**Kick-off: six-rotor survey aircraft with a laser methane detector**

Gas network and landfill operators look for leaks on foot. We want to sell them a hexacopter that carries a methane detector over the ground. Dealers will sell it, train the pilots and do the repairs. Plan on 300 a year. It is a premium product: reliability in the field comes before cost, but tooling must suit that volume.

Targets:
- Payload 6 kg; take-off mass at most 15.1 kg.
- Survey flight of 0.4 h with the kit below, on 44.4 V nominal and 1,200 W.
- Removable batteries of no more than 100 Wh each, so that crews can travel by air.
- Survey kit: detector 70 x 42 x 179 mm, 530 g, with its own battery, looking straight down from a 70 x 42 end; logger 90 x 74 x 20 mm, 175 g; camera 30 x 92 x 16 mm, 80 g, looking ahead. The last two need 18 V.
- The detector must be shielded from rotor vibration.
- In flight, no undercarriage lower than the payload's mounting. On the ground, 200 mm free under the payload.
- The satellite receiver holds a compass and needs 150 mm between it and the motor wiring.
- Ready to fly, it fits a circle of 1.9 m. Packed by one person without tools, it stands on 800 x 800 mm.
- It survives a nose-first or tail-first touchdown of 6 g at the take-off limit, shared by both sides.
- With one rotor stopped, it still has the lift to land.
- A dealer can replace a damaged arm with hand tools.
- Outdoor use in dry weather.

Report any target you can't reach, with the figure you do reach.

The designer's answer:

**1. What each rotor, leg and battery must give**

- At 15.1 kg each rotor lifts 148 / 6 = 25 N. If one stops, I also idle the opposite one, which turns the other way, so the torques stay balanced. The other four then need 37 N each. I design for 50 N.
- A 6 g touchdown is 15.1 x 9.81 x 6 = 889 N, or 444 N on the end of each skid.
- 1,200 W for 0.4 h is 480 Wh. With a fifth in reserve that makes 600 Wh.

**2. Six packs between six arms**

One 600 Wh battery breaks the 100 Wh limit. Six packs of 22.2 V and 4.5 Ah hold 99.9 Wh each. Series pairs give 44.4 V, and three pairs stand in parallel. The packs slide in radially, between the arms.

The frame is two 1.5 mm aluminium plates, 44 mm apart, joined by six hinge blocks and twelve spacers. A rotor's 50 N, 415 mm from its hinge, makes 20.8 N m. A single 1.5 mm plate, 46 mm wide at the block, would see 20,800 / (46 x 1.5² / 6) = 1,200 MPa. Two plates take the same moment as 470 N of push and pull.

**3. Arms that fold down, and that thrust closes**

Arms folding sideways would hit the packs. Plug-off arms would wear six connectors on every trip. So each arm folds down on a 5 mm stainless pin, 165 mm from the centre.

- Thrust presses the socket's back on the block's bridge, about 32 mm above the pin, with 20.8 / 0.032 = 650 N. The lock carries none of it.
- A quarter turn of a knob brings a steel shoe behind a hardened pin, 3 degrees past centre. Rubber behind the shoe takes up play and wear.
- Disc springs load the hinge's bronze flanges with 1,100 N. I estimate 2 N m of friction against 1.9 N m of arm weight.
- The arm tube is aluminium, 28 x 0.8 mm. At the socket's mouth it sees 50 x 367 / 452 mm³ = 41 MPa.

**4. Rotors and drives**

Propellers of 533 mm leave about 30 mm between the nearest discs. Estimated, still to be tested:

| Case | Thrust | Speed | Torque |
|---|---|---|---|
| Hover with survey kit, 11.6 kg | 19 N | 2,800 rpm | 0.52 N m |
| Take-off limit | 25 N | 3,200 rpm | 0.68 N m |
| Full | 52 N | 4,600 rpm | 1.4 N m |

The bought 6010 motor kit gives 0.6 N m continuously and 1.4 at peak. Its shaft runs in two 688 bearings. A turned spacer between their inner rings carries the pressing force past the balls at assembly.

The speed controller sits in the pod under its motor, so only a power pair and a signal lead pass through the tube. An aluminium spreader takes its heat out below. Blades fold by hand on shoulder screws; a wave washer holds them at rest.

**5. Legs that lift out of the way**

Fixed legs with 200 mm under the payload would stand beside it in flight. These swing up 76 degrees.

A servo directly on the leg's pivot would face 444 N x 0.179 m = 79 N m in the touchdown, against a stall torque of 3.2. So the servo drives a crank and two links that pass 3 degrees over centre when the leg is down. Stop pins then hold the crank, and the landing load misses the gears. Lifting takes up to 1.5 N m at the crank; a spring brings that to about 0.7, against 1.1 rated (estimates).

Leg tubes and skids are 7075-T6. The touchdown bends the leg by 275 MPa, more than 6061-T6 bears.

**6. Hanging the payload**

Two 12 x 1 mm rails, 155 mm apart, carry trays on screw clamps. With 6 kg at 6 g in mid-span, a rail sees 177 N x 252 / 4 / 88 mm³ = 127 MPa.

The detector stands in an open nylon cage under a lid on four silicone buffers. At 3 N/mm each they carry 0.7 kg at about 20 Hz, under half the 47 Hz of hovering rotors. Four screws release the cage with the detector in it. The receiver stands on a mast, 196 mm above the upper plate.

**7. Wiring**

A central board joins the packs and fuses each arm at 30 A; a motor draws 17 A at full thrust. Arm leads have a slack loop at the hinge and a latching plug under a finger window in the plates. A converter supplies 18 V. Any pack's button switches all six.

**8. Making**

- Centre plates: laser-cut. They are too thin to tap, so they carry clinched nuts and standoffs.
- Tubes: sawn and chamfered 0.4 mm; all but the rails are drilled in jigs. Their seats are 0.2 mm over size.
- Hinge blocks, sockets, cheeks and cranks: milled aluminium. Motor bases, bells, spreaders and pins: turned.
- Pods, battery bays, blades, knobs, collars and tees: moulded in PA6-GF30. Bay halves run to 3,600 a year.
- Pack cases: moulded PC-ABS, welded shut. One cover shape serves above and below the frame.
- Rail clamps and hanger plates: slices of extrusion.
- Cage and lid: sintered PA12. At 300 of each a year, a mould with slides isn't worth its cost.

**9. Assembly and service**

1. Fit power board, hinge blocks, spacers, hangers and the retracts' bars to the lower plate; add the radio and its cover below.
2. Bond and rivet each tube into its socket. Build the motor, then its pod; draw the leads through tube and socket; rivet and clamp the pod.
3. Pin the arms, set their friction and plug them in.
4. Add the rest of the retracts, the legs and the leg rails.
5. Drop in the battery bays, then close with the upper plate; add knobs, electronics and mast.
6. Hang the payload, slide in the packs and fit the propellers.

The bays block the hinge pins, so an arm is changed together with its hinge block.

**10. Check against the brief**

- Payload 6 kg: **missed**. The aircraft weighs 10.5 kg with packs, which leaves 4.6 kg at the 15.1 kg limit, and only 2.8 with the present motors. The missing 1.4, and the extra of stronger motors, can't come out of the aluminium plates and tubes: they weigh about 1.3 kg in all, and the touchdown leaves legs and skids nothing to spare. Everything but the six packs of about 0.58 kg, so 10.5 - 6 x 0.58 = 7.0 kg, must lose over a fifth; whether it can is still to be worked out.
- Take-off at 15.1 kg: **missed**, 13.3 kg by estimate. The motors' continuous torque is used up at about 13.3 kg. Hover at 15.1 kg takes an estimated 0.68 N m, so it needs a motor kit rated a tenth higher, at 0.75, whose extra mass comes off the payload. Until then take-off ends at 13.3 kg, with 13.3 - 10.5 = 2.8 kg of payload. That leaves the motors no reserve, so a heat test must confirm it.
- 0.4 h: to be tested; 600 Wh x 0.8 / 1,200 W = 0.4 h.
- 44.4 V, and 100 Wh a pack: met, 99.9 Wh. Air travel also needs the pack's UN 38.3 test, still to be done.
- Survey kit and its 18 V: met; the cage's 76 x 44 mm takes the detector, and 18 V x 3 A = 54 W covers the 7 W asked.
- Vibration: to be tested.
- Undercarriage clear in flight: met; the raised retracts end about 8 mm above the trays' underside. Ground clearance: met, about 250 mm against 200.
- Compass: met, about 200 mm from the arm leads against 150.
- Circle of 1.9 m: met, 1.66 m.
- Folded 800 x 800 mm, without tools: met, about 680 mm across the side arms with the blades folded inward. The legs must be down first.
- Touchdown of 6 g: to be tested. With the load under the middle of its end cap, the skid sees 444 x 226 / 220 mm³ = 456 MPa against about 500; at the cap's tip it is about 480. An M4 thumb screw's holes in the leg tube would see about 505 if friction doesn't help, which is too much. So the thumb screw is an M5, which brings it to 505 x 4 / 5 = 404 MPa. The skid has only 4% in hand, so its 1.2 mm wall must grow unless the supplier guarantees a higher yield. The moulded tees are still to be worked out.
- One rotor stopped: to be tested; 37 N needed, 52 estimated. But 37 N takes about 1.0 N m, over the continuous 0.6, so how long the motors bear it must be worked out.
- Arm replacement: to be tested. The arm comes out with its block; on the two side arms the block's screws also hold the leg's retract, which must be propped up meanwhile.
- Dry weather: not shown; the motors are open and unsealed, so dust and summer heat must be tested.
- Reliability in the field: not shown; hinges, retracts and bearings need an endurance run.
- Cost: not costed, so whether the moulds suit 300 a year is open until they are quoted.

The hinge friction has only 0.1 N m in hand and will need resetting as it wears. Before release it must be measured, and the disc springs strengthened if it falls short.

Not yet in the model that follows:

- Motor kit: holds up release above 13.3 kg.
- Thicker skid wall, unless a higher yield is guaranteed: likewise.
- Lighter aircraft, packs apart: holds up the 6 kg payload, not the survey kit.

design.py (build123d, millimetres) builds the pieces and their assembly, and ends with product, the parts list, where each made piece names the folder of its shop programs. Its other words: bodies: what moves as one, the first standing still; joins: how the copies of a body hold; joints: a tree, each at 0 in the pose drawn; stops: copies that meet at the end of a range; loops: pins that close a linkage; followers: pushed along until they touch; springs: their two ends; cables: drawn only; order: each copy with the way it comes from, and how far; show: about six seconds of the product at work; limbs: a latch, tab or flap that bends as part of its piece; yearly: how many are made in a year; spec: the ratings, loads, sizes and flows of such a product; drives: what moves each axis; tools: tool points with their payload; balances: it walks, flies, swims or balances; tolerances: datums, sizes and fits that matter, by piece. Part 1 of 4:

FILE: design.py
"""Six-rotor survey aircraft with folding arms, retracting legs and a laser methane detector, in flight with its legs up."""

import math
from functools import cache
from math import acos, atan2, cos, degrees, dist, hypot, radians, sin, tan

from build123d import *


# Centre frame. Its heights count from the top of the lower plate; +x is forward.
DECK = 248  # above the lowest point in flight, the floor of the detector's cage; the lowered skids reach 251 further
PLATE_T = 1.5
PLATE_GAP = 44
ROOF = PLATE_GAP + PLATE_T
PLATE_FLAT, PLATE_FLAT_HALF = 140, 41  # edge under each pack
PLATE_LOBE = 159  # edge under each arm; the folded socket clears it by 1
ARM_ANGLES = [-30 + 60 * k for k in range(6)]  # the first two are the red front arms
BAY_ANGLES = [60 * k for k in range(6)]
SPACER_AT, SPACER_D, SPACER_THREAD = (136, 44.5), 6, 8  # beside each bay
M25_CLEAR, M3_CLEAR, M4_CLEAR = 2.7, 3.4, 4.5  # every screw in a metal thread is set with medium threadlocker
CLINCH_D, CLINCH_KNURL, CLINCH_HEAD = 4.2, 4.26, 6.3  # the plates are too thin to tap: clinched M3 nuts and standoffs, whose heads their screws draw against the plate
COVER_FLAT, COVER_H, COVER_SHOULDER, COVER_WALL = 68, 36, 25, 1.8
COVER_EAR_R, COVER_EAR_T, COVER_EAR_ANGLES = 75, 2.5, (60, 120, 240, 300)
COVER_VENTS = [(s * u, h) for s in (-1, 1) for u in range(18, 28, 3) for h in range(7, 20, 3)]
COVER_PORT = (-3.5, 3.5, 13, 20)
POWER_Z, POWER_T, POWER_FLAT, POWER_CORNER, POWER_HOLE_R, POWER_EYE = 8.5, 2.0, 76, 78, 52, 22
PLUG_R, WIRE_PITCH = 64, 7.8  # the packs' blade plugs; a pair of soldered leads
OUTLET_X, OUTLET_W, OUTLET_H = (55.5, 68, 82), 13, 8  # an arm's outlet and its plug: back, mouth, end
OUTLET_PINS = [(62, 2.5, 2), (62, -2.5, 2), (58, 1.25, 1), (58, -1.25, 1)]  # plus, minus, throttle, report: place and hole
CONTROL_AT, MODULE_FEED_AT, RADIO_FEED_AT, PAYLOAD_FEED_AT = (-30, 12), (30, -16), (-20, -22), (14, -24)  # where the other leads leave the power board
BUS_VOLTS, MOTOR_AMPS = 44.4, 17  # each motor at full thrust
WIRE_HOLE, PLUG_PIN_X, PLUG_HOLES = 2.5, -1, (3.6, 1.2, 1.2, 3.6)  # plated, for 14 AWG and for the plugs' pins
MAST_AT, MAST_FOOT_H, MAST_ROD_D, MAST_ROD_L, MAST_ROD_Z, MAST_SCREW_R = (105, 39), 40, 4, 89, 15, 11
MAST_SEAT_D, MAST_WINDOW_D, MAST_WINDOW_R, MAST_BORE = 56, 17, 16.5, MAST_ROD_D + 0.1

# Arm hinge and lock
HINGE_R, HINGE_Z, ARM_RISE, ARM_FOLD = 165, 6, 8, 90
SIDE_ARM_FOLD = 85.4  # there the pod's metal disc meets a rubber rest on the lowered leg; with the leg drawn from its socket, a side arm folds as far as the others
BLOCK_BACK, BLOCK_STOP, BLOCK_W, BLOCK_GAP = 126, 157, 46, 34.4
BRIDGE_BACK, BRIDGE_Z, NOTCH_R = 138, 34, 5.5
BLOCK_SCREWS, BLOCK_THREAD = [(r, y) for r in (131, 153) for y in (-20, 20)], 8.5
PIN_D, PIN_PLAY, CLIP_GROOVE, CLIP_T = 5, 0.03, 4, 0.7
PIN_COLLAR_D, PIN_HEAD_D, PIN_HEAD_H, PIN_FLATS, PIN_FLOAT, PIN_THREAD = 8, 11, 1.8, 45, 0.3, 7  # the head's flats lie in a slot of the cheek
BRAKE_D, BRAKE_H, BRAKE_WASHER_T = 10, 2.1, 0.5  # disc springs draw the pin's collar, both bushes' flanges and the far cheek together
SOCKET_HEEL, STOP_DEPTH, STOP_BACK = 20, 12, 156.5  # folded, the lugs' flat heels lie on a lip under the plate, up to 17 from the pin
STOP_HOLES, STOP_HOLE_D = [(y, -7) for y in (-7.5, 7.5)], 2.5  # in the lip's face
SOCKET_W, SOCKET_ROUND, SOCKET_END, SOCKET_FLOOR, SOCKET_LUG_R, SOCKET_SLOT, SOCKET_WAY = 32, 12, 48, 8, 5.75, 21, 20
TUBE_D, TUBE_WALL, TUBE_LIFT = 28, 0.8, 20  # the tube's axis lies above the pin
TUBE_PLAY, TUBE_CHAMFER, LEAD_IN, SMALL_LEAD_IN = 0.2, 0.4, 0.8, 0.5  # tubes are drawn to 0.1 either way, so every seat keeps 0.1 or more
RIVET_X = {-1: 32.5, 1: 36}  # by side: staggered, so that the tube, whose far holes set the rotor's cant, fits one way up only
RIVET_HOLE, HINGE_BUSH_D, CATCH_X, CATCH_D, CATCH_L, CATCH_DEPTH = 3.1, 7, 3.5, 5, 16, 5.5
SOCKET_RECESS = 0.7
CATCH_PLAY, BEARING_PRESS = 0.04, 0.012  # room for retaining compound; the bearings' seats are N7
LOCK_R, KNOB_NOSE, KNOB_TAIL, KNOB_W, KNOB_H, KNOB_SEAT = 146, 27, 12, 20, 14, 7.8
LOCK_TURN, LOCK_SCREW_D, LOCK_SINK, KNOB_BORE, SHOULDER_PLAY = 90, 5, 2, 5.05, 0.03  # the shoulder stands in a seat in the block
GROOVE_IN, GROOVE_H, GROOVE_END = 12.8, 7.6, 3.2  # the catch pin passes here; the groove's closed end ties the lip to the hub
SHOE, SHOE_Z, PAST_CENTRE = (14.4, 6.2, 0.8), 2.2, 3  # a steel shoe in the knob's nose rides over the catch pin and stops past centre
LOCK_PAD, LOCK_SQUEEZE, LOCK_POCKET_H = (13, 6, 4), 0.7, 9  # the rubber behind it, 85 Shore A, 340 N/mm; the joints' play takes 0.1 of the squeeze
PEG_R, PEG_D, PEG_PLAY = 8.5, 3, 0.1  # a peg in a slot of the upper plate ends the turn both ways
DETENT_R, DETENT_D, DETENT_L, DETENT_BALL, DETENT_HOLE, DETENT_STROKE = 8.8, 5, 6, 4, 2.8, 0.8  # a ball plunger clicks into a hole at each end
KNOB_RELIEF = 2  # its lip passes over the screw heads

# Pod and motor. Their heights count from the tube's axis.
ARM_L, ROTOR_CANT = 415, 3
POD_D, POD_TOP, POD_RIM, POD_BOTTOM, POD_WALL = 72, 13, -9.5, -16, 2.2
NECK_D, NECK_MOUTH, NECK_FLOOR = 33, 78, 40
NECK_SCREWS, NECK_SCREW_Z, NECK_LUG_W = (-73, -63), -19.2, 11
NECK_RIVET_X = -61  # one rivet, on the side that the cant lifts, keeps the pod from turning on the tube
POD_SCREW_R, MOTOR_PCD, PHASE_X = 29, 30, -23
MOTOR_PLATE_W, MOTOR_PLATE_T, DECK_EYE = 29, 1.5, 16  # spreads the motor screws' 4 kN over the pod's deck at 6.5 MPa
ESC_D, ESC_T, ESC_Z = 65, 1.6, -10.1
ESC_POWER_X, ESC_SIGNAL_AT, ESC_PHASES, ESC_LAMP_R = -27, (-18.5, -0.6), [(24, y) for y in (13, 0, -13)], 30
SPREADER_D, PAD_D, PAD_T, PAD_SQUEEZE, LENS_W, LENS_R = 47, 42, 1.5, 0.4, 12, 27.5
BASE_D, BASE_HUB_D, BASE_SPOKE_W, TOWER_D, TOWER_BORE, TOWER_TOP = 66, 38, 8, 22, 14, 32
BEARING_BORE, BEARING_D, BEARING_W, BEARING_Z = 8, 16, 5, (14.5, 27)  # 688
BEARING_GAP = BEARING_Z[1] - BEARING_Z[0] - BEARING_W
ABUTMENT_BORE, ABUTMENT_D = BEARING_BORE + 0.1, 10.5  # shim and spacer touch the inner rings only
BEARING_SPACER_D, BEARING_SPACER_NOSE, BEARING_SPACER_CHAMFER = TOWER_BORE - 0.5, 1.5, 0.3  # the tower centres the spacer until the shaft is in
STATOR_D, STATOR_Z, STATOR_H, SLOTS, POLES = 60, 21, 10, 24, 28
BELL_D, BELL_WALL, BELL_RIM, BELL_TOP, BELL_BOSS_D, BELL_BOSS = 68, 1.2, 16, 37, 32, 41
BELL_VENT_R, BELL_VENT_W = 24, 10
BELL_GROOVE = (33, 1, 0.4)  # height, width, depth
SHAFT_HEAD_D, SHAFT_HEAD_H, SHIM_T = 11, 1.5, 0.5

# Propellers: 533 x 178. Their arched sections give 19 N at 2,800 rpm and 0.52 N m, and 52 N at 4,600 and 1.4 N m
# Blades are paired within 0.05 g; each bell and each propeller is balanced to 5 g mm, which leaves 0.3 N as the speed passes the arm's own 38 Hz
PROP_D, PROP_PITCH, BLADE_PIVOT, BLADE_ROOT_D, BLADE_T, WASHER_T = 533, 178, 20, 20, 6, 0.8
HUB_T, HUB_W, HUB_SCREW_Y, HUB_PLATE_T, BLADE_SCREW_D = 8, 16, 11, 2, 4
BLADE_BUSH_D, BLADE_WASHER_D, BLADE_SHOULDER = 7, 12, 12
HUB_GAP = BLADE_T + 2 * WASHER_T
HUB_SINK = BLADE_SHOULDER - HUB_GAP - HUB_PLATE_T  # the shoulder fits both hub and plate, and bears the blade in double shear
BLADE_Z = BELL_BOSS + HUB_T + HUB_GAP / 2
BLADE_ROWS = [(2, 8, -8, 5.7, 0), (8, 8, -8, 5.7, 0), (15, 8, -8.5, 5.5, 0), (32, 11, -16, 4.8, 0.4), (55, 16, -29, 4, 1.3), (85, 18, -34, 3.4, 1.9), (120, 17.5, -32, 2.9, 2),
              (155, 16, -28, 2.5, 1.9), (190, 13.5, -24, 2.1, 1.7), (222, 9, -19, 1.7, 1.2),
              (PROP_D / 2 - BLADE_PIVOT, 0, -11, 1.2, 0.3)]  # from the pivot, leading edge, trailing edge, thickness, arch of the underside
BLADE_FOLD = (-108.5, 110)  # there the root meets the hub

# Packs and bays. A pack's z runs outward from its face, its y up.
PACK_FACE, PACK_L, CAP_W, CAP_H, CAP_L, CAP_WALL = 196, 118, 92, 43, 27, 1.6
CASE_W, CASE_H, CASE_WALL, CASE_DRAFT = 77.4, 39, 1.2, 0.5
RIM_H, RIM_TAPER, RIDGE_H = 2, 0.16, 0.4  # the case's rim carries a 90 deg energy director, which the ultrasonic weld sinks by its height
TONGUE_T, TONGUE_H, TONGUE_PLAY, RIB_GAP = 1.2, 1.5, 0.15, 0.25  # the cap's tongue centres the rim and traps the flash; its ribs stop short of the board
NOSE_W, NOSE_H, NOSE_L, NOSE_Y = 27.8, 16.8, 8, 3  # holds the socket, above the pack's axis
KEY_X, KEY_T, KEY_Y, KEY_L = 9, 1.6, (11, 17.5), 16  # two ribs pass over the plug; upside down they meet the power board 8 before the blades touch
SOCKET_FACE, VENT_X = (22, 11), 24
LAMP_X, LAMP_SLOT, BUTTON_X, BUTTON_D, LENS_PLATE_T = (-26, -17, -8, 1), (1.8, 11), 20, 14, 1
BUTTON_ROOT = LAMP_X[-1] + 3  # where its neck bends
LATCH_IN, LATCH_OUT, LATCH_BARB, LATCH_HOOK, LATCH_TIP, LATCH_H = 41, 42.8, 43.9, 32, 36, 19
PACK_BOARD, PACK_BOARD_Z, BOARD_TAB = (73.6, 35, 1.6), -7.6, 13.6  # its tabs lie in notches of the case, under ribs of the cap
CELL_PADS, SOCKET_PADS, TAPS_AT, PACK_DATA_AT = [(15.4, -10.5), (1, 10.5)], [(30.4, -10), (-29, 10)], (-20, -2), (26.5, 4)  # plus and minus; the thin leads
STRAP_SLOT = (1, 11.2)  # plated, for the copper straps 0.4 x 10 to the socket
CELLS, BLADES_X, CELL_PAD = (71, 32, 103), (-8, -2.5, 2.5, 8), (27, 28, 1)  # 100 Wh at 430 Wh a litre; 8% of room to swell at the case's foot
CUSHION, CUSHION_Z = (56, 28, 3), -34  # foam above and below the cells, squeezed by a third
CELL_FOOT = CASE_WALL + CELL_PAD[2] - PACK_L
CELL_TOP = CELL_FOOT + CELLS[2]
CELL_SPACER, CELL_SPACER_AT = (6, 6, 6), (31, -1)  # foam between cells and board
BAY_BACK, BAY_MOUTH, BAY_FLARE, BAY_PLAY, BAY_WALL = 86, 168.8, 156, 0.15, 2

# Legs. Their x runs outward from the leg's pivot, their z up.
LEG_PIVOT, LEG_L, LEG_UP, LEG_PIN_D = (91, -56), 465, 9, 8
CRANK_AT, CRANK_L, LINK_L, LINK_PIN, OVER_CENTRE = (54, 6), 33.5, 52.5, (62, -20), 3
LINK_Y, LINK_T, CRANK_Y, CRANK_T, CHEEK_Y, CHEEK_T = 16.3, 3.5, 20.1, 4.5, 25.7, 4.5  # inner faces, thicknesses
CRANK_SHAFT_D, CRANK_BUSH_D, CRANK_HEX, KNEE_D, KNEE_HEX, LEG_BUSH_D = 8, 10, 6, 6, 5, 10
LINK_PIN_D, LINK_RECESS, CHEEK_RECESS, BAR_THREAD = 5, 1, 1.2, 10
LINK_GRIP = 2 * (LINK_Y + LINK_T) + 0.2
LEG_PIN_HEAD, LEG_CLIP_GROOVE, LEG_BOSS_R, LEG_NECK_Z = 11, 6, 7, 4.2  # the knee passes 1.3 clear of the neck
BAR_BACK, BAR_LOW, BAR_TOP, BAR_SCREWS = 3, -LEG_PIVOT[1] - STOP_DEPTH, -LEG_PIVOT[1] - PLATE_T, [(20, 48.5), (52, 48.5)]
BAR_WINDOW, BAR_DOWELS, DOWEL_D, DOWEL_L = (11, 63, -13, 13), [(8, 48.5), (57, 48.5)], 4, 12  # 6 g on a skid's end put 3 kN on a dowel, 165 MPa in the cheek
DOWEL_TIGHT, DOWEL_SLIP = DOWEL_D - 0.03, DOWEL_D + 0.02  # reamed: in the bar, in the cheek
LEG_RAIL_AT, LEG_RAIL_L, LEG_HANGER_X = (0, 32.5), 212, 84
SPRING_AT, SERVO_POST, SERVO_GAP, SERVO_PLATE_T = (66, 39), (61, 24), 20, 5
LEG_SOCKET_END, LEG_SOCKET_FLOOR, LEG_CLAMP_X, LEG_CLAMP_Z = 84, 44, (66, 78), 19
LEG_LOCK_X, LEG_LOCK_SEAT, LEG_LOCK_L, LEG_LOCK_HOLE, LEG_LOCK_SPOT = 51.5, 15.5, 35, 5.1, 9.5  # a shoulder screw through socket and tube keeps the skid fore and aft
REST_AT, REST_D, REST_H = 397, 12, 6  # on the leg's upper side
COLLAR_AT, COLLAR_W, COLLAR_LUG_W, COLLAR_EYE, COLLAR_SCREW, AERIAL_AT = 245, 6, 9, 21.5, 20.5, 182
TEE_STEM, TEE_FLOOR, TEE_CROSS, TEE_WALL, TEE_BOLT_X, TEE_BOLT_Z, TEE_SCREW_Y, TEE_SCREW_Z = 52, 12, 66, 3.2, -30, 17.5, 25, 13
TEE_NUT_SEAT, TEE_RIBS, TEE_BLEND = 3, (-48, -41, -19), 4
TEE_STOCK, TEE_DRAFT = 0.1, 0.6  # its seats are moulded under size and tapered, then milled and reamed true
SKID_D, SKID_WALL, SKID_L, SKID_CAP_D, SKID_CAP_END, SKID_CAP_GRIP = 17, 1.2, 548, 29, 5, 28
SPRING_WIRE, SPRING_D, SPRING_FREE, SPRING_COILS = 0.8, 7, 120, 135
SERVO_CASE, SERVO_AXIS, SERVO_UP, SERVO_DOWN, SERVO_EAR_T, SPLINE_D = (40.4, 20), 10.1, 10, 26.7, 2.5, 5.9  # standard servo
SPLINE_TEETH, SPLINE_ROOT_D, SPLINE_BORE, SPLINE_L = 25, 5.4, 5.5, 3.8  # the 25-tooth spline of standard servos
SERVO_FACE = CHEEK_Y + CHEEK_T + SERVO_GAP + SERVO_PLATE_T + SERVO_EAR_T
SERVO_MID = SERVO_AXIS - SERVO_CASE[0] / 2
SERVO_HOLES = [(SERVO_MID + x, y) for x in (-24.75, 24.75) for y in (-5, 5)]

# Payload
RAIL_D, RAIL_WALL, RAIL_Y, RAIL_Z, RAIL_L, HANGER_X, HANGER_PLATE_T = 12, 1, 77.5, -65, 280, 126, 3
CLAMP_FOOT, CLAMP_L, CLAMP_SCREW_X, CLAMP_SLIT, CLAMP_LUG = 12, 12, 11, 1.5, 5.25
TRAY_T, TRAY_TOP = 3, RAIL_Z - CLAMP_FOOT
REAR_CLAMPS, FRONT_CLAMPS = (-98, -12), (9, 57)
DRIVER_HOLE = 6.5  # in the trays, under each clamp screw
DETECTOR, CAGE_X, CAGE, CAGE_FLOOR, CAGE_FLANGE_T, LID_T, LID_PAD_T = (70, 42, 179), -57, (80, 48), 3, 4, 2, 4.5
CAGE_WALL, CAGE_SWAY = 1.8, 4  # its room to sway in the tray's window
CAGE_EAR_AT, CAGE_EAR_D, CAGE_EAR_T, LID_PLAY, INSERT_D, INSERT_L = (24, 28.5), 8, 4, 0.3, 4, 4  # four screws draw the cage into its lid
CAGE_WINDOW, CAGE_END_WINDOW, TONGUE_Z, TONGUE_R = (-21, 28, 4, 112), (-16, 16, 14, 130), 138, 21
TONGUE_HOLE_D, TONGUE_HOLE_Z = 3, 131
BUMPER_D, BUMPER_T, BUMPER_Z = 8, 1.5, 125
DAMPER_AT, DAMPER_H = (36, 55), 10
CAGE_H = CAGE_FLOOR + DETECTOR[2] + 3  # with the foam under the lid
CAGE_TOP = TRAY_TOP + DAMPER_H + CAGE_FLANGE_T
LOGGER_X, LOGGER, LOGGER_SCREWS = 46, (90, 74, 20), (38, 30)
CAMERA_AT, CAMERA, CAMERA_SCREW_Y = (151, -40), (30, 92, 16), 25


def turned(point, angle):
    """A point of a plane, turned about the origin."""
    c, s = cos(radians(angle)), sin(radians(angle))
    return point[0] * c - point[1] * s, point[0] * s + point[1] * c


def bearing_to(a, b):
    return degrees(atan2(b[1] - a[1], b[0] - a[0]))


def corner_angle(a, b, opposite):
    return degrees(acos((a * a + b * b - opposite * opposite) / (2 * a * b)))


def corners(x, y):
    return [(i * x, j * y) for i in (-1, 1) for j in (-1, 1)]


# The retract's linkage: folded with the leg up, straight with it down
PIN_UP = turned(LINK_PIN, LEG_UP)
CRANK_UP = (bearing_to(CRANK_AT, PIN_UP) - corner_angle(CRANK_L, dist(CRANK_AT, PIN_UP), LINK_L)) % 360
KNEE_UP = tuple(c + k for c, k in zip(CRANK_AT, turned((CRANK_L, 0), CRANK_UP)))
CRANK_DOWN = bearing_to((0, 0), CRANK_AT) + 180 + corner_angle(hypot(*CRANK_AT), CRANK_L + LINK_L, hypot(*LINK_PIN)) + OVER_CENTRE
CRANK_SWING = CRANK_DOWN - CRANK_UP
CRANK_R = 6.5
STOP_AT = tuple(c + k for c, k in zip(CRANK_AT, turned((7, CRANK_R + 1.52), CRANK_DOWN)))
SPRING_EYE = turned((COLLAR_AT - COLLAR_W / 2 - 0.2, COLLAR_EYE), LEG_UP)
SPRING_L = dist(SPRING_AT, SPRING_EYE) - 2
HANGER_AT = turned((HANGER_X, RAIL_Y), -30)  # beside the arm's centre line
POST_L = -RAIL_Z - CLAMP_FOOT - PLATE_T - HANGER_PLATE_T
ARM_TUBE_L = ARM_L - NECK_FLOOR - SOCKET_FLOOR
LEG_TUBE_L = LEG_L - TEE_FLOOR - LEG_SOCKET_FLOOR
SKID_TUBE_L = SKID_L - 2 * SKID_CAP_END
POD_SCREWS = [turned((POD_SCREW_R, 0), 45 + 90 * k) for k in range(4)]
MOTOR_SCREWS = [turned((MOTOR_PCD / 2, 0), 45 + 90 * k) for k in range(4)]
MAST_SCREWS = [turned((MAST_SCREW_R, 0), 30 + 120 * k) for k in range(3)]
COVER_SCREWS = [turned((COVER_EAR_R, 0), a) for a in COVER_EAR_ANGLES]
POWER_SCREWS = [turned((POWER_HOLE_R, 0), a) for a in BAY_ANGLES]
UP, DOWN = (Align.CENTER, Align.CENTER, Align.MIN), (Align.CENTER, Align.CENTER, Align.MAX)


def outline(points, plane=Plane.XY):
    """A closed sketch through (x, y) or (x, y, corner radius)."""
    with BuildSketch(plane) as sketch:
        with BuildLine():
            Polyline(*[p[:2] for p in points], close=True)
        make_face()
        for p in points:
            if len(p) > 2 and p[2]:
                fillet(sketch.vertices().sort_by_distance((p[0], p[1], 0))[0], p[2])
    return sketch.sketch


def panel(x0, x1, y0, y1, radius=0, plane=Plane.XY):
    """A rectangle from corner to corner."""
    return outline([(x0, y0, radius), (x1, y0, radius), (x1, y1, radius), (x0, y1, radius)], plane)


def discs(points, d, plane=Plane.XY):
    with BuildSketch(plane) as sketch:
        with Locations(*points):
            Circle(d / 2)
    return sketch.sketch


def level(z):
    return Plane.XY.offset(z)


def side(y):
    """The XZ plane at y; it looks toward -y."""
    return Plane.XZ.offset(-y)


def both_sides(half):
    """A symmetric outline from its half at +y."""
    return half + [(p[0], -p[1], *p[2:]) for p in reversed(half)]


def slope(height, angle):
    return height * tan(radians(angle))


def lathe(points):
    """A solid of revolution about z, from (radius, z)."""
    with BuildPart() as body:
        revolve(outline(points, Plane.XZ), Axis.Z)
    return body.part


def make_tube(d, wall, length, lead_in=0.0):
    with BuildPart() as tube:
        Cylinder(d / 2, length, align=UP)
        if lead_in:
            chamfer(tube.edges().filter_by(GeomType.CIRCLE), lead_in)
        Cylinder(d / 2 - wall, length, align=UP, mode=Mode.SUBTRACT)
    return tube.part


def tube_seat(d, depth, mouth, lead_in=LEAD_IN):
    """The bore for a tube of diameter d, with its lead-in; the plane at its mouth looks out of it."""
    r = (d + TUBE_PLAY) / 2
    return mouth * lathe([(0, 0), (r + lead_in, 0), (r, -lead_in), (r, -depth), (0, -depth)])


def tube_way(d, length):
    """The same right through, along z about the origin, with a lead-in at each mouth."""
    r, end = (d + TUBE_PLAY) / 2, length / 2
    half = [(0, end), (r + SMALL_LEAD_IN, end), (r, end - SMALL_LEAD_IN)]
    return lathe(half + [(u, -z) for u, z in reversed(half)])


def stop_face(z):
    """How far from the centre the heels of a folded socket lie, z above the lower plate."""
    return HINGE_R - SOCKET_LUG_R / cos(radians(ARM_RISE)) + slope(HINGE_Z - z, ARM_RISE)


# ---------------------------------------------------------------- centre frame
def plate_blank():
    """What both centre plates share: outline, windows, and the holes for blocks and spacers."""
    edge = [(PLATE_FLAT, -PLATE_FLAT_HALF, 8), (PLATE_FLAT, PLATE_FLAT_HALF, 8), *[(*turned((PLATE_LOBE, y), 30), 3) for y in (-BLOCK_W / 2 - 1, BLOCK_W / 2 + 1)]]
    with BuildPart() as plate:
        extrude(outline([(*turned(p, a), p[2]) for a in BAY_ANGLES for p in edge]), PLATE_T, dir=(0, 0, 1))
        extrude(discs([turned(p, a) for a in ARM_ANGLES for p in BLOCK_SCREWS], M3_CLEAR), PLATE_T, mode=Mode.SUBTRACT)
        extrude(discs([turned((SPACER_AT[0], s * SPACER_AT[1]), a) for a in BAY_ANGLES for s in (-1, 1)], M3_CLEAR), PLATE_T, mode=Mode.SUBTRACT)
        with BuildSketch():
            with PolarLocations(103, 6):
                RectangleRounded(42, 38, 6)  # lightening
            with PolarLocations(OUTLET_X[2] - 1, 6, 30):
                RectangleRounded(36, 28, 8)  # two fingers reach the arm's plug here
        extrude(amount=PLATE_T, mode=Mode.SUBTRACT)
        extrude(discs(COVER_SCREWS, CLINCH_D), PLATE_T, mode=Mode.SUBTRACT)
    return plate.part


def make_lower_plate():
    with BuildPart() as plate:
        add(plate_blank())
        extrude(discs(POWER_SCREWS, CLINCH_D), PLATE_T, mode=Mode.SUBTRACT)
        hangers = corners(HANGER_X, RAIL_Y) + corners(LEG_HANGER_X, LEG_PIVOT[0] + LEG_RAIL_AT[0])
        extrude(discs(hangers, M4_CLEAR), PLATE_T, mode=Mode.SUBTRACT)
        with BuildSketch():
            with GridLocations(1, 76, 1, 2):
                SlotOverall(34, 14)  # cable ways
        extrude(amount=PLATE_T, mode=Mode.SUBTRACT)
    return plate.part


def make_upper_plate():
    with BuildPart() as plate:
        add(plate_blank())
        extrude(discs([turned((LOCK_R, 0), a) for a in ARM_ANGLES], LOCK_SCREW_D + 0.2), PLATE_T, mode=Mode.SUBTRACT)
        extrude(discs([turned((HINGE_R - 1, 0), a) for a in ARM_ANGLES], 2 * CATCH_D), PLATE_T, mode=Mode.SUBTRACT)  # passes the leaning catch pins
        clicks = [(LOCK_R + x, y) for turn in (0, LOCK_TURN) for x, y in [turned((DETENT_R, 0), turn)]]
        extrude(discs([turned(p, a) for a in ARM_ANGLES for p in clicks], DETENT_HOLE), PLATE_T, mode=Mode.SUBTRACT)
        short = degrees(PEG_PLAY / PEG_R)
        with BuildSketch():
            for a in ARM_ANGLES:
                with BuildLine(mode=Mode.PRIVATE) as arc:
                    CenterArc(turned((LOCK_R, 0), a), PEG_R, a + 180 + short, LOCK_TURN - 2 * short)
                SlotArc(arc.wire(), PEG_D + 2 * PEG_PLAY)
        extrude(amount=PLATE_T, mode=Mode.SUBTRACT)
        extrude(discs([(MAST_AT[0] + x, MAST_AT[1] + y) for x, y in MAST_SCREWS], CLINCH_D), PLATE_T, mode=Mode.SUBTRACT)
        with BuildSketch():
            with GridLocations(96, 1, 2, 1):
                SlotOverall(40, 16, rotation=90)  # cable ways
        extrude(amount=PLATE_T, mode=Mode.SUBTRACT)
    return plate.part


def make_plate_spacer():
    with BuildPart() as spacer:
        Cylinder(SPACER_D / 2, PLATE_GAP, align=UP)
        chamfer(spacer.edges().filter_by(GeomType.CIRCLE), 0.3)
        Cylinder(1.5, SPACER_THREAD, align=UP, mode=Mode.SUBTRACT)  # M3
        with Locations((0, 0, PLATE_GAP)):
            Cylinder(1.5, SPACER_THREAD, align=DOWN, mode=Mode.SUBTRACT)  # M3
    return spacer.part


FLANGE_Y = SOCKET_W / 2 + 1  # the faces of the hinge bushes' flanges; the one at +y is drawn against its cheek
CHANNEL = (FLANGE_Y - BLOCK_GAP, FLANGE_Y)
PIN_SLOT, PIN_SLOT_DEPTH = (HINGE_R - 9, HINGE_R + 16, HINGE_Z - PIN_COLLAR_D / 2 - 0.05, HINGE_Z + PIN_COLLAR_D / 2 + 0.05, 3.2), PIN_HEAD_H + PIN_FLOAT


def make_hinge_block():
    """Two cheeks for the pin, and a bridge whose face stops the arm against the thrust."""
    with BuildPart() as block:
        ear = (HINGE_R + 11.5, 0, 6)  # rounded about the pin
        extrude(outline([(BLOCK_BACK, 0), ear, (BLOCK_STOP, 28, 8), (BLOCK_STOP, PLATE_GAP), (BLOCK_BACK, PLATE_GAP)], Plane.XZ), BLOCK_W / 2, both=True)
        extrude(panel(BLOCK_BACK + 4, BLOCK_STOP - 5, 13, 31, 5.5, Plane.XZ), BLOCK_W, both=True, mode=Mode.SUBTRACT)
        extrude(panel(BLOCK_BACK - 1, HINGE_R + 9, *CHANNEL), BRIDGE_Z, mode=Mode.SUBTRACT)
        extrude(panel(BLOCK_BACK - 9, BRIDGE_BACK, *CHANNEL, NOTCH_R), PLATE_GAP, mode=Mode.SUBTRACT)
        extrude(discs([(HINGE_R, HINGE_Z)], PIN_D, Plane.XZ), -BLOCK_W, mode=Mode.SUBTRACT)  # H7
        extrude(discs([(HINGE_R, HINGE_Z)], PIN_COLLAR_D, Plane.XZ), BLOCK_W, mode=Mode.SUBTRACT)  # H7
        extrude(panel(*PIN_SLOT, side(-BLOCK_W / 2)), PIN_SLOT_DEPTH, dir=(0, 1, 0), mode=Mode.SUBTRACT)
        extrude(discs(BLOCK_SCREWS, 3), BLOCK_THREAD, mode=Mode.SUBTRACT)  # M3
        extrude(discs(BLOCK_SCREWS, 3, level(PLATE_GAP)), -BLOCK_THREAD, mode=Mode.SUBTRACT)  # M3
        extrude(discs([(LOCK_R, 0)], 4), PLATE_GAP, mode=Mode.SUBTRACT)  # M4
        extrude(discs([(LOCK_R, 0)], LOCK_SCREW_D, level(PLATE_GAP)), -LOCK_SINK, mode=Mode.SUBTRACT)
    return block.part


def pin_profile(d, grip, head=8, groove_d=CLIP_GROOVE):
    """A headed pivot pin with a groove for a DIN 6799 clip; z = 0 under its head."""
    r, groove, end = (d - PIN_PLAY) / 2, -grip - 0.1, -grip - 2.3
    return [(0, 1.6), (head / 2 - 0.6, 1.6), (head / 2, 1), (head / 2, 0), (r, 0), (r, groove), (groove_d / 2, groove), (groove_d / 2, groove - 0.8), (r, groove - 0.8),
            (r, end + 0.4), (r - 0.4, end), (0, end)]


def hinge_pin_profile():
    """z = 0 at the collar's face."""
    r, collar, top = (PIN_D - PIN_PLAY) / 2, (PIN_COLLAR_D - PIN_PLAY) / 2, BLOCK_W / 2 - FLANGE_Y
    end = PIN_FLOAT - BRAKE_H - BLOCK_W / 2 - FLANGE_Y
    return [(0, top), (PIN_HEAD_D / 2 - 0.4, top), (PIN_HEAD_D / 2, top - 0.4), (PIN_HEAD_D / 2, top - PIN_HEAD_H), (collar, top - PIN_HEAD_H), (collar, 0.3), (collar - 0.3, 0), (r, 0),
            (r, end + 0.4), (r - 0.4, end), (1.5, end), (1.5, end + PIN_THREAD), (0, end + PIN_THREAD)]  # M3 inside


def make_hinge_pin():
    """Its screw is set until the unlocked arm stays where it is put: 1,100 N on the dry bronze flanges give 2 N m, against 1.9 of weight; 1.55 would still use up the whole fall."""
    profile = hinge_pin_profile()
    with BuildPart() as pin:
        add(lathe(profile))
        with BuildSketch(level(profile[0][1])):
            with PolarLocations((PIN_COLLAR_D + PIN_HEAD_D) / 2, 2, 90 + PIN_FLATS):
                Rectangle(PIN_HEAD_D, PIN_HEAD_D)
        extrude(amount=-PIN_HEAD_H, mode=Mode.SUBTRACT)
    return pin.part


def shoe_face(z):
    """From the knob's axis to the shoe, where it lies on the leaning catch pin, z above the upper plate."""
    pin = HINGE_R - LOCK_R + CATCH_X / cos(radians(ARM_RISE)) - slope(ROOF - HINGE_Z + z, ARM_RISE)
    return pin * cos(radians(PAST_CENTRE)) + CATCH_D / 2 / cos(radians(ARM_RISE))


def knob_groove():
    """The way of the catch pin, the pocket for shoe and pad, and the relief under the nose."""
    front, deep = shoe_face(LOCK_POCKET_H) - 1.2, (SHOE[2] + LOCK_PAD[2] - LOCK_SQUEEZE) / cos(radians(ARM_RISE))
    pocket = lambda z: panel(front + slope(z, 1), shoe_face(z) + deep, -KNOB_W, SHOE[0] / 2 + 0.4 - slope(z, 1), 0.6, level(z)).rotate(Axis.Z, -PAST_CENTRE)
    with BuildPart() as groove:
        add(lathe([(0, 0), (shoe_face(0) + 1.5, 0), (shoe_face(GROOVE_H) + 1.5, GROOVE_H, 0.6), (0, GROOVE_H)]))
        extrude(panel(0, 2 * KNOB_NOSE, -KNOB_W, GROOVE_END), GROOVE_H + 1, taper=1, mode=Mode.INTERSECT)
        loft([pocket(0), pocket(LOCK_POCKET_H)], ruled=True)
        extrude(panel(1, KNOB_NOSE + 2, -KNOB_W / 2 - 2, KNOB_W / 2 + 2), KNOB_RELIEF, taper=3)
        Cone(GROOVE_IN, GROOVE_IN + 0.2, GROOVE_H + 1, align=UP, mode=Mode.SUBTRACT)
    return groove.part


def make_lock_shoe():
    with BuildPart() as shoe:
        extrude(panel(-SHOE[0] / 2, SHOE[0] / 2, 0, SHOE[1], 0.8), SHOE[2], dir=(0, 0, 1))
    return shoe.part


def make_lock_pad():
    """As cut; the catch pin squeezes it between shoe and knob."""
    with BuildPart() as pad:
        extrude(panel(-LOCK_PAD[0] / 2, LOCK_PAD[0] / 2, 0, LOCK_PAD[1], 0.8), LOCK_PAD[2], dir=(0, 0, 1))
    return pad.part


def make_lock_knob(reamed=True):
    """Turned into line with the arm, its sprung shoe draws the catch pin in and keeps the socket on the bridge with 200 N (150 to 250 as moulded), over 3 g of the arm's weight; the pad takes up wear."""
    plan = lambda lean, z: outline(both_sides([(lean - KNOB_TAIL, 6.5 - lean, 3), (KNOB_NOSE - lean, KNOB_W / 2 - lean, 4)]), level(z))
    bore = (KNOB_BORE if reamed else KNOB_BORE - 0.3) / 2
    with BuildPart() as knob:
        loft([plan(0, 0), plan(slope(KNOB_H, 1.5), KNOB_H)], ruled=True)
        chamfer(knob.edges().group_by(Axis.Z)[-1], 0.8)
        add(knob_groove(), mode=Mode.SUBTRACT)
        revolve(outline([(0, 0), (bore, 0), (bore, KNOB_SEAT), (5.2, KNOB_SEAT), (5.4, KNOB_H), (0, KNOB_H)], Plane.XZ), Axis.Z, mode=Mode.SUBTRACT)
        extrude(discs([(DETENT_R, 0)], DETENT_D), DETENT_L, mode=Mode.SUBTRACT)
        extrude(discs([(-PEG_R, 0)], PEG_D), 0.2 - PLATE_T)
        extrude(panel(12.6, 15.4, GROOVE_END + 1.9, GROOVE_END + 3.9, 0.8), 9, taper=1, mode=Mode.SUBTRACT)  # beyond the groove's end
        for x, y, d in ((4.5, 4.6, 3.2), (-4.2, 3.8, 2.8)):  # and round the hub
            extrude(discs([(x, -y), (x, y)], d), 5.5, taper=1, mode=Mode.SUBTRACT)
        for x0, x1, y, floor in ((-9.8, -7, 4, 3), (7.2, 12, 5, 8.6), (14, 19, 5.5, 11.6)):  # cored from above
            extrude(panel(x0, x1, -y, y, 0.9, level(KNOB_H)), floor - KNOB_H, taper=1, mode=Mode.SUBTRACT)
        for x in range(-6, 22, 4):  # finger grooves
            y = 6.7 + (KNOB_W / 2 - 6.5) * (x + KNOB_TAIL) / (KNOB_NOSE + KNOB_TAIL)
            extrude(discs([(x, -y), (x, y)], 2.2, level(KNOB_H)), -5, taper=2, mode=Mode.SUBTRACT)
    return knob.part


def hexagon(flat, radius, z):
    return outline([(*turned((flat / cos(radians(30)), 0), a), radius) for a in ARM_ANGLES], level(z))


def cover_body(wall=0.0):
    shoulder = COVER_FLAT - slope(COVER_SHOULDER, 3)
    rows = [(COVER_FLAT - wall, 11 - wall, 0), (shoulder - wall, 10 - wall, COVER_SHOULDER - wall / 2), (shoulder - 14 - wall / 2, 8, COVER_H - wall)]
    with BuildPart() as body:
        loft([hexagon(*row) for row in rows], ruled=True)
    return body.part


def cover_room():
    """The inside, and a cable notch at each end."""
    with BuildPart() as room:
        add(cover_body(COVER_WALL))
        extrude(outline([(-13, 0), (13, 0), (12, 9, 2), (-12, 9, 2)], Plane.YZ), COVER_FLAT + 1, both=True)
    return room.part


def make_cover():
    """The same cover lies over the flight controller and, turned over, under the radio."""
    with BuildPart() as cover:
        add(cover_body())
        for a in COVER_EAR_ANGLES:
            with BuildSketch():
                with PolarLocations(COVER_EAR_R - 5, 1, a):
                    SlotOverall(19, 9)
            extrude(amount=COVER_EAR_T, taper=2)
        add(cover_room(), mode=Mode.SUBTRACT)
        extrude(discs(COVER_SCREWS, M3_CLEAR), COVER_EAR_T, mode=Mode.SUBTRACT)
        extrude(discs(COVER_VENTS, 1.5, Plane.YZ), COVER_FLAT, both=True, mode=Mode.SUBTRACT)
        extrude(panel(*COVER_PORT, 1, Plane.YZ), COVER_FLAT, both=True, mode=Mode.SUBTRACT)
    return cover.part


def case_half(size, x):
    """Half the width or height of a pack's tapered case, x from the aircraft's centre."""
    return size / 2 - slope(PACK_FACE - CAP_WALL - x, CASE_DRAFT)


def make_bay_half():
    """Two of these, rim to rim, are the sleeve of one pack; walls and runners follow its taper and lead it onto the plug, and the lips at the mouth take the latches."""
    high, lean = PLATE_GAP / 2, slope(PLATE_GAP / 2, 0.6)
    lip, hook = LATCH_OUT + 0.15, PACK_FACE - LATCH_HOOK - 0.05
    wall = lambda x, out=0: (x, case_half(CASE_W, x) + BAY_PLAY + 0.8 * lean + out)
    runner = lambda x: (x, high - case_half(CASE_H, x) - BAY_PLAY)
    outside = [wall(BAY_BACK, BAY_WALL), wall(BAY_FLARE - 5, BAY_WALL), (BAY_FLARE, CAP_W / 2), (BAY_MOUTH, CAP_W / 2)]
    inside = [wall(BAY_BACK - 2), wall(BAY_FLARE - 4), (BAY_FLARE + 1, LATCH_BARB + 0.3), (hook, LATCH_BARB + 0.3), (hook, lip), (BAY_MOUTH - 1.2, lip),
              (BAY_MOUTH + 1, lip + 1.2)]
    with BuildPart() as bay:
        loft([outline(both_sides(outside)), outline(both_sides([(x + s * lean, y - lean) for (x, y), s in zip(outside, (1, 1, 1, -1))]), level(high))], ruled=True)
        loft([outline(both_sides([(x, y - lean) for x, y in inside]), level(BAY_WALL)),
              outline(both_sides([(x + s * lean, y) for (x, y), s in zip(inside, (0, -1, -1, 1, 1, 0, 0))]), level(high))], ruled=True, mode=Mode.SUBTRACT)
        for s in (-1, 1):
            x, y = SPACER_AT[0], s * SPACER_AT[1]
            extrude(outline([(x - 7, s * CASE_W / 2), (x + 7, s * CASE_W / 2), (x + 4.3, y + s * 4.5, 3.8), (x - 4.3, y + s * 4.5, 3.8)]), 2.5, dir=(0, 0, 1))
            extrude(discs([(x, y)], SPACER_D + 0.2), 2.5, mode=Mode.SUBTRACT)
            extrude(outline([(BAY_BACK + 2, 1), (BAY_MOUTH - 1, 1), (BAY_MOUTH - 1, BAY_WALL + 0.2), runner(BAY_MOUTH - 5), runner(BAY_BACK + 2)], side(s * 32.8)), 0.7, both=True)  # runners
        extrude(panel(BAY_BACK + 7, 131, -31.5, 31.5, 3), BAY_WALL, mode=Mode.SUBTRACT)
    return bay.part


def make_power_board():
    with BuildPart() as board:
        with BuildSketch():
            RegularPolygon(POWER_FLAT, 6, major_radius=False, rotation=30)
            RegularPolygon(POWER_CORNER, 6, major_radius=False, mode=Mode.INTERSECT)
            Circle(POWER_EYE / 2, mode=Mode.SUBTRACT)
        extrude(amount=POWER_T)
        extrude(discs(POWER_SCREWS, 3.2), POWER_T, mode=Mode.SUBTRACT)
        for x, y, d in OUTLET_PINS:
            extrude(discs([turned((x, y), a) for a in ARM_ANGLES], d), POWER_T, mode=Mode.SUBTRACT)
        for y, d in zip(BLADES_X, PLUG_HOLES):
            extrude(discs([turned((PLUG_R + PLUG_PIN_X, y), a) for a in BAY_ANGLES], d), POWER_T, mode=Mode.SUBTRACT)
    return board.part


MAST_FOOT = [(0, 0), (MAST_SCREW_R + 3.2, 0), (MAST_SCREW_R + 3.2, 2.5), (5, 2.5), (5, 20), (4, 22), (4, MAST_FOOT_H - 1), (3.2, MAST_FOOT_H), (MAST_BORE / 2, MAST_FOOT_H), (MAST_BORE / 2, MAST_ROD_Z), (0, MAST_ROD_Z)]
MAST_SLEEVE = [(MAST_BORE / 2, -15), (3.5, -15), (4.5, -12), (4.5, 12), (3.5, 15), (MAST_BORE / 2, 15)]
MAST_SEAT = [(0, 0), (MAST_BORE / 2, 0), (MAST_BORE / 2, -12), (4, -12), (5, 1), (MAST_SEAT_D / 2, 1), (MAST_SEAT_D / 2, 3), (0, 3)]


def make_mast_foot():
    with BuildPart() as foot:
        add(lathe(MAST_FOOT))
        extrude(discs(MAST_SCREWS, M3_CLEAR), 2.5, mode=Mode.SUBTRACT)
    return foot.part


def make_mast_rod():
    with BuildPart() as rod:
        Cylinder(MAST_ROD_D / 2, MAST_ROD_L, align=UP)
    return rod.part


def make_mast_sleeve():
    return lathe(MAST_SLEEVE)


def make_mast_seat():
    with BuildPart() as seat:
        add(lathe(MAST_SEAT))
        with PolarLocations(MAST_WINDOW_R, 4, 45):
            Hole(MAST_WINDOW_D / 2)
    return seat.part


# ---------------------------------------------------------------- packs
def case_body(wall=0.0):
    x, y = CASE_W / 2 - wall, CASE_H / 2 - wall
    with BuildPart() as body:
        extrude(panel(-x, x, -y, y, 4 - wall, level(-CAP_WALL)), CAP_WALL + wall - PACK_L, taper=CASE_DRAFT)
        extrude(panel(wall - NOSE_W / 2, NOSE_W / 2 - wall, NOSE_Y - NOSE_H / 2 + wall, NOSE_Y + NOSE_H / 2 - wall, 2 - wall, level(wall - PACK_L)), -NOSE_L, taper=CASE_DRAFT)
    return body.part


def case_notches():
    x, y = CASE_W / 2 + 2, BOARD_TAB / 2 + 0.45
    with BuildPart() as notches:
        extrude(panel(-x, x, -y, y, 0, level(-CAP_WALL)), PACK_BOARD_Z + CAP_WALL, taper=3)
    return notches.part


def socket_face(play, z):
    x, y = SOCKET_FACE[0] / 2 + play, SOCKET_FACE[1] / 2 + play
    return panel(-x, x, NOSE_Y - y, NOSE_Y + y, 1, level(z))


def case_rim(inset, z):
    x, y = CASE_W / 2 - inset, CASE_H / 2 - inset
    return panel(-x, x, -y, y, 4 - inset, level(z))


def energy_director():
    middle = (RIM_TAPER + CASE_WALL) / 2
    with BuildPart() as ridge:
        for s, mode in ((1, Mode.ADD), (-1, Mode.SUBTRACT)):
            loft([case_rim(middle - s * (RIDGE_H + 0.05), -CAP_WALL), case_rim(middle - s * 0.05, RIDGE_H - CAP_WALL)], ruled=True, mode=mode)
        extrude(panel(-CASE_W, CASE_W, -BOARD_TAB / 2 - 1, BOARD_TAB / 2 + 1), -CAP_WALL, mode=Mode.SUBTRACT)  # it ends beside the board's notches
    return ridge.part


def make_pack_case(welded=True):
    """As moulded, its rim is tapered and carries the energy director; the weld melts that ridge and fills the taper with it."""
    with BuildPart() as case:
        add(case_body())
        if not welded:
            extrude(case_rim(-1, -CAP_WALL), RIM_H, dir=(0, 0, -1), mode=Mode.SUBTRACT)
            loft([case_rim(slope(RIM_H, CASE_DRAFT), -CAP_WALL - RIM_H), case_rim(RIM_TAPER, -CAP_WALL)], ruled=True)
            add(energy_director())
        for s in (-1, 1):
            extrude(panel(s * KEY_X - KEY_T / 2, s * KEY_X + KEY_T / 2, *KEY_Y, 0, level(-PACK_L)), -KEY_L, taper=CASE_DRAFT)
        add(case_body(CASE_WALL), mode=Mode.SUBTRACT)
        add(case_notches(), mode=Mode.SUBTRACT)
        extrude(socket_face(0.1, -PACK_L - NOSE_L), CASE_WALL, mode=Mode.SUBTRACT)
        extrude(discs(corners(VENT_X, 8), 3, level(-PACK_L)), CASE_WALL, mode=Mode.SUBTRACT)  # vents for a failing cell's gas
    return case.part

def cap_body(wall=0.0):
    x, y, lean = CAP_W / 2 - wall, CAP_H / 2 - wall, slope(CAP_L, 0.6)
    with BuildPart() as body:
        loft([panel(-x, x, -y, y, 3.5 - wall, level(-CAP_L)), panel(lean - x, x - lean, lean - y, y - lean, 3.5 - wall - lean, level(-wall))], ruled=True)
    return body.part


def latch_notch(x):
    """The opening in the cap's side, as a sketch at x."""
    return outline([(-10.7, -CAP_WALL), (10.7, -CAP_WALL), (11.4, -LATCH_TIP - 2), (-11.4, -LATCH_TIP - 2)], Plane.YZ.offset(x))


def make_pack_cap():
    """The face of a pack, with lamp slots, a dished button and a ribbed latch at each side."""
    with BuildPart() as cap:
        add(cap_body())
        chamfer(cap.edges().group_by(Axis.Z)[-1], 0.8)
        add(cap_body(CAP_WALL), mode=Mode.SUBTRACT)
        extrude(latch_notch(0), CAP_W, both=True, mode=Mode.SUBTRACT)
        extrude(case_rim(CASE_WALL + TONGUE_PLAY, -CAP_WALL), TONGUE_H, dir=(0, 0, -1), taper=3)
        extrude(case_rim(CASE_WALL + TONGUE_PLAY + TONGUE_T, -CAP_WALL), TONGUE_H, dir=(0, 0, -1), taper=-3, mode=Mode.SUBTRACT)
        for s in (-1, 1):
            root = panel(*sorted((s * (LATCH_IN - 0.4), s * LATCH_OUT)), -LATCH_H / 2, LATCH_H / 2, 0, level(-CAP_WALL))
            tip = panel(*sorted((s * LATCH_IN, s * LATCH_OUT)), 0.4 - LATCH_H / 2, LATCH_H / 2 - 0.4, 0, level(-LATCH_TIP))
            loft([root, tip], ruled=True)
            barb = [(LATCH_OUT, -LATCH_HOOK), (LATCH_BARB, -LATCH_HOOK), (LATCH_BARB, -LATCH_HOOK - 0.8), (LATCH_OUT, -LATCH_TIP)]
            extrude(outline([(s * u, z) for u, z in barb], Plane.XZ), 8, both=True)
            for z in range(-8, -24, -3):
                extrude(outline([(s * LATCH_OUT, z + 0.9), (s * 44.6, z + 0.5), (s * 44.6, z - 0.5), (s * LATCH_OUT, z - 0.9)], Plane.XZ), 8, both=True)
            for t in (-1, 1):  # pegs that centre the case
                extrude(discs([(s * (CASE_W / 2 + 1.1), t * 12.5)], 2, level(-CAP_WALL)), -3, taper=3)
            rib = panel(*sorted((s * (CASE_W / 2 - 1.6), s * (CASE_W / 2 - 0.3))), -BOARD_TAB / 2, BOARD_TAB / 2, 0, level(-CAP_WALL))
            extrude(rib, PACK_BOARD_Z + PACK_BOARD[2] + RIB_GAP + CAP_WALL, taper=1)  # keeps the board's tab in its notch
        with BuildSketch():
            with Locations(*[(u, 0) for u in LAMP_X]):
                SlotOverall(LAMP_SLOT[1], LAMP_SLOT[0], rotation=90)
            with Locations((BUTTON_X, 0)):
                Circle(BUTTON_D / 2)
        extrude(amount=-CAP_WALL, mode=Mode.SUBTRACT)
        with Locations((BUTTON_X, 0, 0)):
            Cone(BUTTON_D / 2, BUTTON_D / 2 + 2.5, 1, align=DOWN, mode=Mode.SUBTRACT)
    return cap.part


def make_pack_lens():
    """Four lamp bars, and the button on a springy neck."""
    with BuildPart() as lens:
        with BuildSketch(level(-CAP_WALL)):
            with Locations(((LAMP_X[0] + LAMP_X[-1]) / 2, 0)):
                RectangleRounded(LAMP_X[-1] - LAMP_X[0] + 5, 14, 1.5)
            with Locations((BUTTON_X / 2, 0)):
                Rectangle(BUTTON_X, 4)
            with Locations((BUTTON_X, 0)):
                Circle(BUTTON_D / 2 + 0.8)
        extrude(amount=-LENS_PLATE_T)
        with BuildSketch(level(-CAP_WALL)):
            with Locations(*[(u, 0) for u in LAMP_X]):
                SlotOverall(LAMP_SLOT[1] - 0.2, LAMP_SLOT[0] - 0.2, rotation=90)
        extrude(amount=CAP_WALL - 0.2, taper=2)
        extrude(discs([(BUTTON_X, 0)], BUTTON_D - 0.5, level(-CAP_WALL)), CAP_WALL - 0.4, taper=3)
        extrude(discs([(BUTTON_X, 0)], 2.5, level(-CAP_WALL - LENS_PLATE_T)), -0.5, taper=3)  # onto the switch
    return lens.part


def make_pack_board():
    x, y, tab = PACK_BOARD[0] / 2, PACK_BOARD[1] / 2, BOARD_TAB / 2
    end = [(x, y, 2), (x, tab, 0.6), (CASE_W / 2, tab, 0.6), (CASE_W / 2, -tab, 0.6), (x, -tab, 0.6), (x, -y, 2)]
    with BuildPart() as board:
        extrude(outline(end + [(-u, -v, r) for u, v, r in end]), PACK_BOARD[2], dir=(0, 0, 1))
        extrude(discs(CELL_PADS, WIRE_HOLE), PACK_BOARD[2], mode=Mode.SUBTRACT)
        with BuildSketch():
            with Locations(*SOCKET_PADS):
                SlotOverall(STRAP_SLOT[1], STRAP_SLOT[0], rotation=90)
        extrude(amount=PACK_BOARD[2], mode=Mode.SUBTRACT)
    return board.part


# ---------------------------------------------------------------- arms: x runs from the hinge pin along the tube
SOCKET_PANEL = [(11, 13, 2.1), (11, -2.5, 2.1), (SOCKET_HEEL - 1, -2.5, 5), (32, 4.5, 20), (SOCKET_END - 2.5, 6.5, 2.1), (SOCKET_END - 2.5, 13, 2.1)]  # a recess in each side, below the rivet


def make_arm_socket():
    top, low, heel = TUBE_LIFT + SOCKET_W / 2, TUBE_LIFT - SOCKET_W / 2, -SOCKET_LUG_R
    back = lambda z: ((BLOCK_STOP + 0.03 - HINGE_R) / cos(radians(ARM_RISE)) + slope(z, ARM_RISE), z)  # upright when the arm is locked
    mouth = Plane.YZ.offset(SOCKET_END)
    with BuildPart() as socket:
        profile = [(SOCKET_END, top), back(top), (*back(8), 6), (-5, heel, 5.6), (SOCKET_HEEL, heel, 8), (33, low - 2.5, 40), (SOCKET_END, low)]
        extrude(outline(profile, Plane.XZ), SOCKET_W / 2, both=True)
        section = [(-SOCKET_W / 2, heel - 1), (SOCKET_W / 2, heel - 1), (SOCKET_W / 2, top, SOCKET_ROUND), (-SOCKET_W / 2, top, SOCKET_ROUND)]
        extrude(outline(section, mouth), -2 * SOCKET_END, mode=Mode.INTERSECT)
        extrude(panel(-SOCKET_END, SOCKET_END, -SOCKET_SLOT / 2, SOCKET_SLOT / 2, 0, level(low)), -12, mode=Mode.SUBTRACT)
        add(tube_seat(TUBE_D, SOCKET_END - SOCKET_FLOOR, mouth.shift_origin((SOCKET_END, 0, TUBE_LIFT))), mode=Mode.SUBTRACT)
        extrude(discs([(0, TUBE_LIFT - 1)], SOCKET_WAY, mouth), -2 * SOCKET_END, mode=Mode.SUBTRACT)  # cable way
        extrude(discs([(0, 0)], HINGE_BUSH_D, Plane.XZ), SOCKET_W, both=True, mode=Mode.SUBTRACT)  # H7 for the bushes
        for s, x in RIVET_X.items():
            extrude(discs([(x, TUBE_LIFT)], RIVET_HOLE, Plane.XZ), -s * SOCKET_W, mode=Mode.SUBTRACT)
            extrude(outline(SOCKET_PANEL, side(s * SOCKET_W / 2)), SOCKET_RECESS, dir=(0, -s, 0), mode=Mode.SUBTRACT)
        extrude(discs([(CATCH_X, 0)], CATCH_D + CATCH_PLAY, level(top)), -CATCH_DEPTH, mode=Mode.SUBTRACT)
    return socket.part


CANT_HOLES, CANT_HOLE_Z = [turned((0, s), s * ROTOR_CANT) for s in (-1, 1)], ARM_L + NECK_RIVET_X - SOCKET_FLOOR  # one hole for each hand of cant


def make_arm_tube():
    with BuildPart() as tube:
        add(make_tube(TUBE_D, TUBE_WALL, ARM_TUBE_L, TUBE_CHAMFER))
        for s, x in RIVET_X.items():
            extrude(discs([(0, x - SOCKET_FLOOR)], RIVET_HOLE, Plane.XZ), -s * TUBE_D, mode=Mode.SUBTRACT)
        for towards in CANT_HOLES:
            extrude(discs([(0, 0)], RIVET_HOLE, Plane((0, 0, CANT_HOLE_Z), z_dir=(*towards, 0))), TUBE_D, mode=Mode.SUBTRACT)
    return tube.part


def pod_room():
    r = POD_D / 2 - POD_WALL
    return lathe([(0, POD_RIM - 10), (r, POD_RIM - 10), (r, POD_RIM), (r - 0.6, POD_TOP - 2.5, 1), (0, POD_TOP - 2.5)])


def pod_bore():
    """The tube's seat, and the cable way beyond it."""
    with BuildPart() as bore:
        add(tube_seat(TUBE_D, NECK_MOUTH - NECK_FLOOR, Plane((-NECK_MOUTH, 0, 0), z_dir=(-1, 0, 0))))
        extrude(panel(-11, 11, -6.5, 8.5, 5, Plane.YZ.offset(-NECK_FLOOR)), 10, taper=1)
    return bore.part


@cache
def make_pod(drilled=True):
    """A cup for the speed controller, open below, with a slit neck that clamps the tube."""
    r, lug = POD_D / 2, NECK_LUG_W / 2
    with BuildPart() as pod:
        add(lathe([(0, POD_RIM), (r - 0.2, POD_RIM), (r, 0), (r - 0.45, POD_TOP - 1.5), (r - 2, POD_TOP), (0, POD_TOP)]))
        extrude(discs([(0, 0)], NECK_D, Plane.YZ.offset(-NECK_MOUTH)), NECK_MOUTH - NECK_FLOOR + 2.4)
        with BuildSketch(Plane.YZ.offset(-NECK_FLOOR)):
            Circle(NECK_D / 2 - 0.6)
            with Locations((0, (POD_TOP + POD_RIM - 1.5) / 2)):
                Rectangle(NECK_D, POD_TOP - POD_RIM - 1.5, mode=Mode.INTERSECT)
        extrude(amount=9)
        keel = NECK_SCREW_Z - 3.8
        loft([panel(-NECK_MOUTH, -44, -lug - 0.1, lug + 0.1, 0, level(-13)), panel(-NECK_MOUTH + 0.2, -58, -lug, lug, 0, level(keel))], ruled=True)
        add(pod_bore(), mode=Mode.SUBTRACT)
        loft([panel(-NECK_MOUTH - 1, -43, -0.6, 0.6, 0, level(-12)), panel(-NECK_MOUTH - 1, -42.7, -0.8, 0.8, 0, level(keel))], ruled=True, mode=Mode.SUBTRACT)  # slit
        add(pod_room(), mode=Mode.SUBTRACT)
        board = ESC_Z + ESC_T
        extrude(discs(POD_SCREWS, 5.6, level(POD_TOP - 2.5)), board - POD_TOP + 2.5, taper=0.6)
        with BuildSketch(level(POD_TOP - 2.5)):
            with PolarLocations(POD_SCREW_R + 3.2, 4, 45):
                Rectangle(4.6, 1.6)
        extrude(amount=board - POD_TOP + 3.5, taper=0.6)
        extrude(discs(POD_SCREWS, 1.9, level(board)), 7.5, mode=Mode.SUBTRACT)
        extrude(discs(MOTOR_SCREWS, M3_CLEAR, level(POD_TOP)), -2.5, mode=Mode.SUBTRACT)
        extrude(discs([(0, 0)], DECK_EYE, level(POD_TOP)), -2.5, mode=Mode.SUBTRACT)
        extrude(panel(PHASE_X - 3, PHASE_X + 3, -6, 6, 2.9, level(POD_TOP)), -2.5, mode=Mode.SUBTRACT)
        if drilled:
            extrude(discs([(x, NECK_SCREW_Z) for x in NECK_SCREWS], M25_CLEAR, Plane.XZ), NECK_LUG_W, both=True, mode=Mode.SUBTRACT)
            extrude(discs([(NECK_RIVET_X, 0)], RIVET_HOLE, Plane.XZ), NECK_D, both=True, mode=Mode.SUBTRACT)
    return pod.part


DISH_OUT = [(0, POD_RIM), (POD_D / 2 - 0.2, POD_RIM), (POD_D / 2 - 0.4, -12), (26, POD_BOTTOM), (0, POD_BOTTOM)]
DISH_IN = [(0, -14), (25.6, -14), (POD_D / 2 - POD_WALL - 0.1, -10.7), (POD_D / 2 - POD_WALL, POD_RIM), (0, POD_RIM)]


def dish_room():
    """The inside of the pod's cover, less the four bosses under the board."""
    with BuildPart() as room:
        add(lathe(DISH_IN))
        extrude(discs(POD_SCREWS, 6.2, level(ESC_Z)), -4.5, taper=-2, mode=Mode.SUBTRACT)
    return room.part


def lens_window(play):
    return panel(LENS_R + play, POD_D, play - LENS_W / 2, LENS_W / 2 - play, 1, level(-11.2 - play))


def make_pod_cover():
    with BuildPart() as cover:
        add(lathe(DISH_OUT))
        add(dish_room(), mode=Mode.SUBTRACT)
        extrude(discs([(0, 0)], SPREADER_D), POD_BOTTOM, mode=Mode.SUBTRACT)
        extrude(discs(POD_SCREWS, 2.4, level(ESC_Z)), POD_BOTTOM, mode=Mode.SUBTRACT)
        extrude(discs(POD_SCREWS, 4.5, level(ESC_Z - 1.8)), -5, taper=-1.5, mode=Mode.SUBTRACT)
        for a in (0, 180):
            extrude(lens_window(0).rotate(Axis.Z, a), -6, taper=-1, mode=Mode.SUBTRACT)
    return cover.part


def make_pod_lens():
    with BuildPart() as lens:
        add(lathe(DISH_OUT))
        add(lathe(DISH_IN), mode=Mode.SUBTRACT)
        extrude(lens_window(0.05), -6, mode=Mode.INTERSECT)
    return lens.part
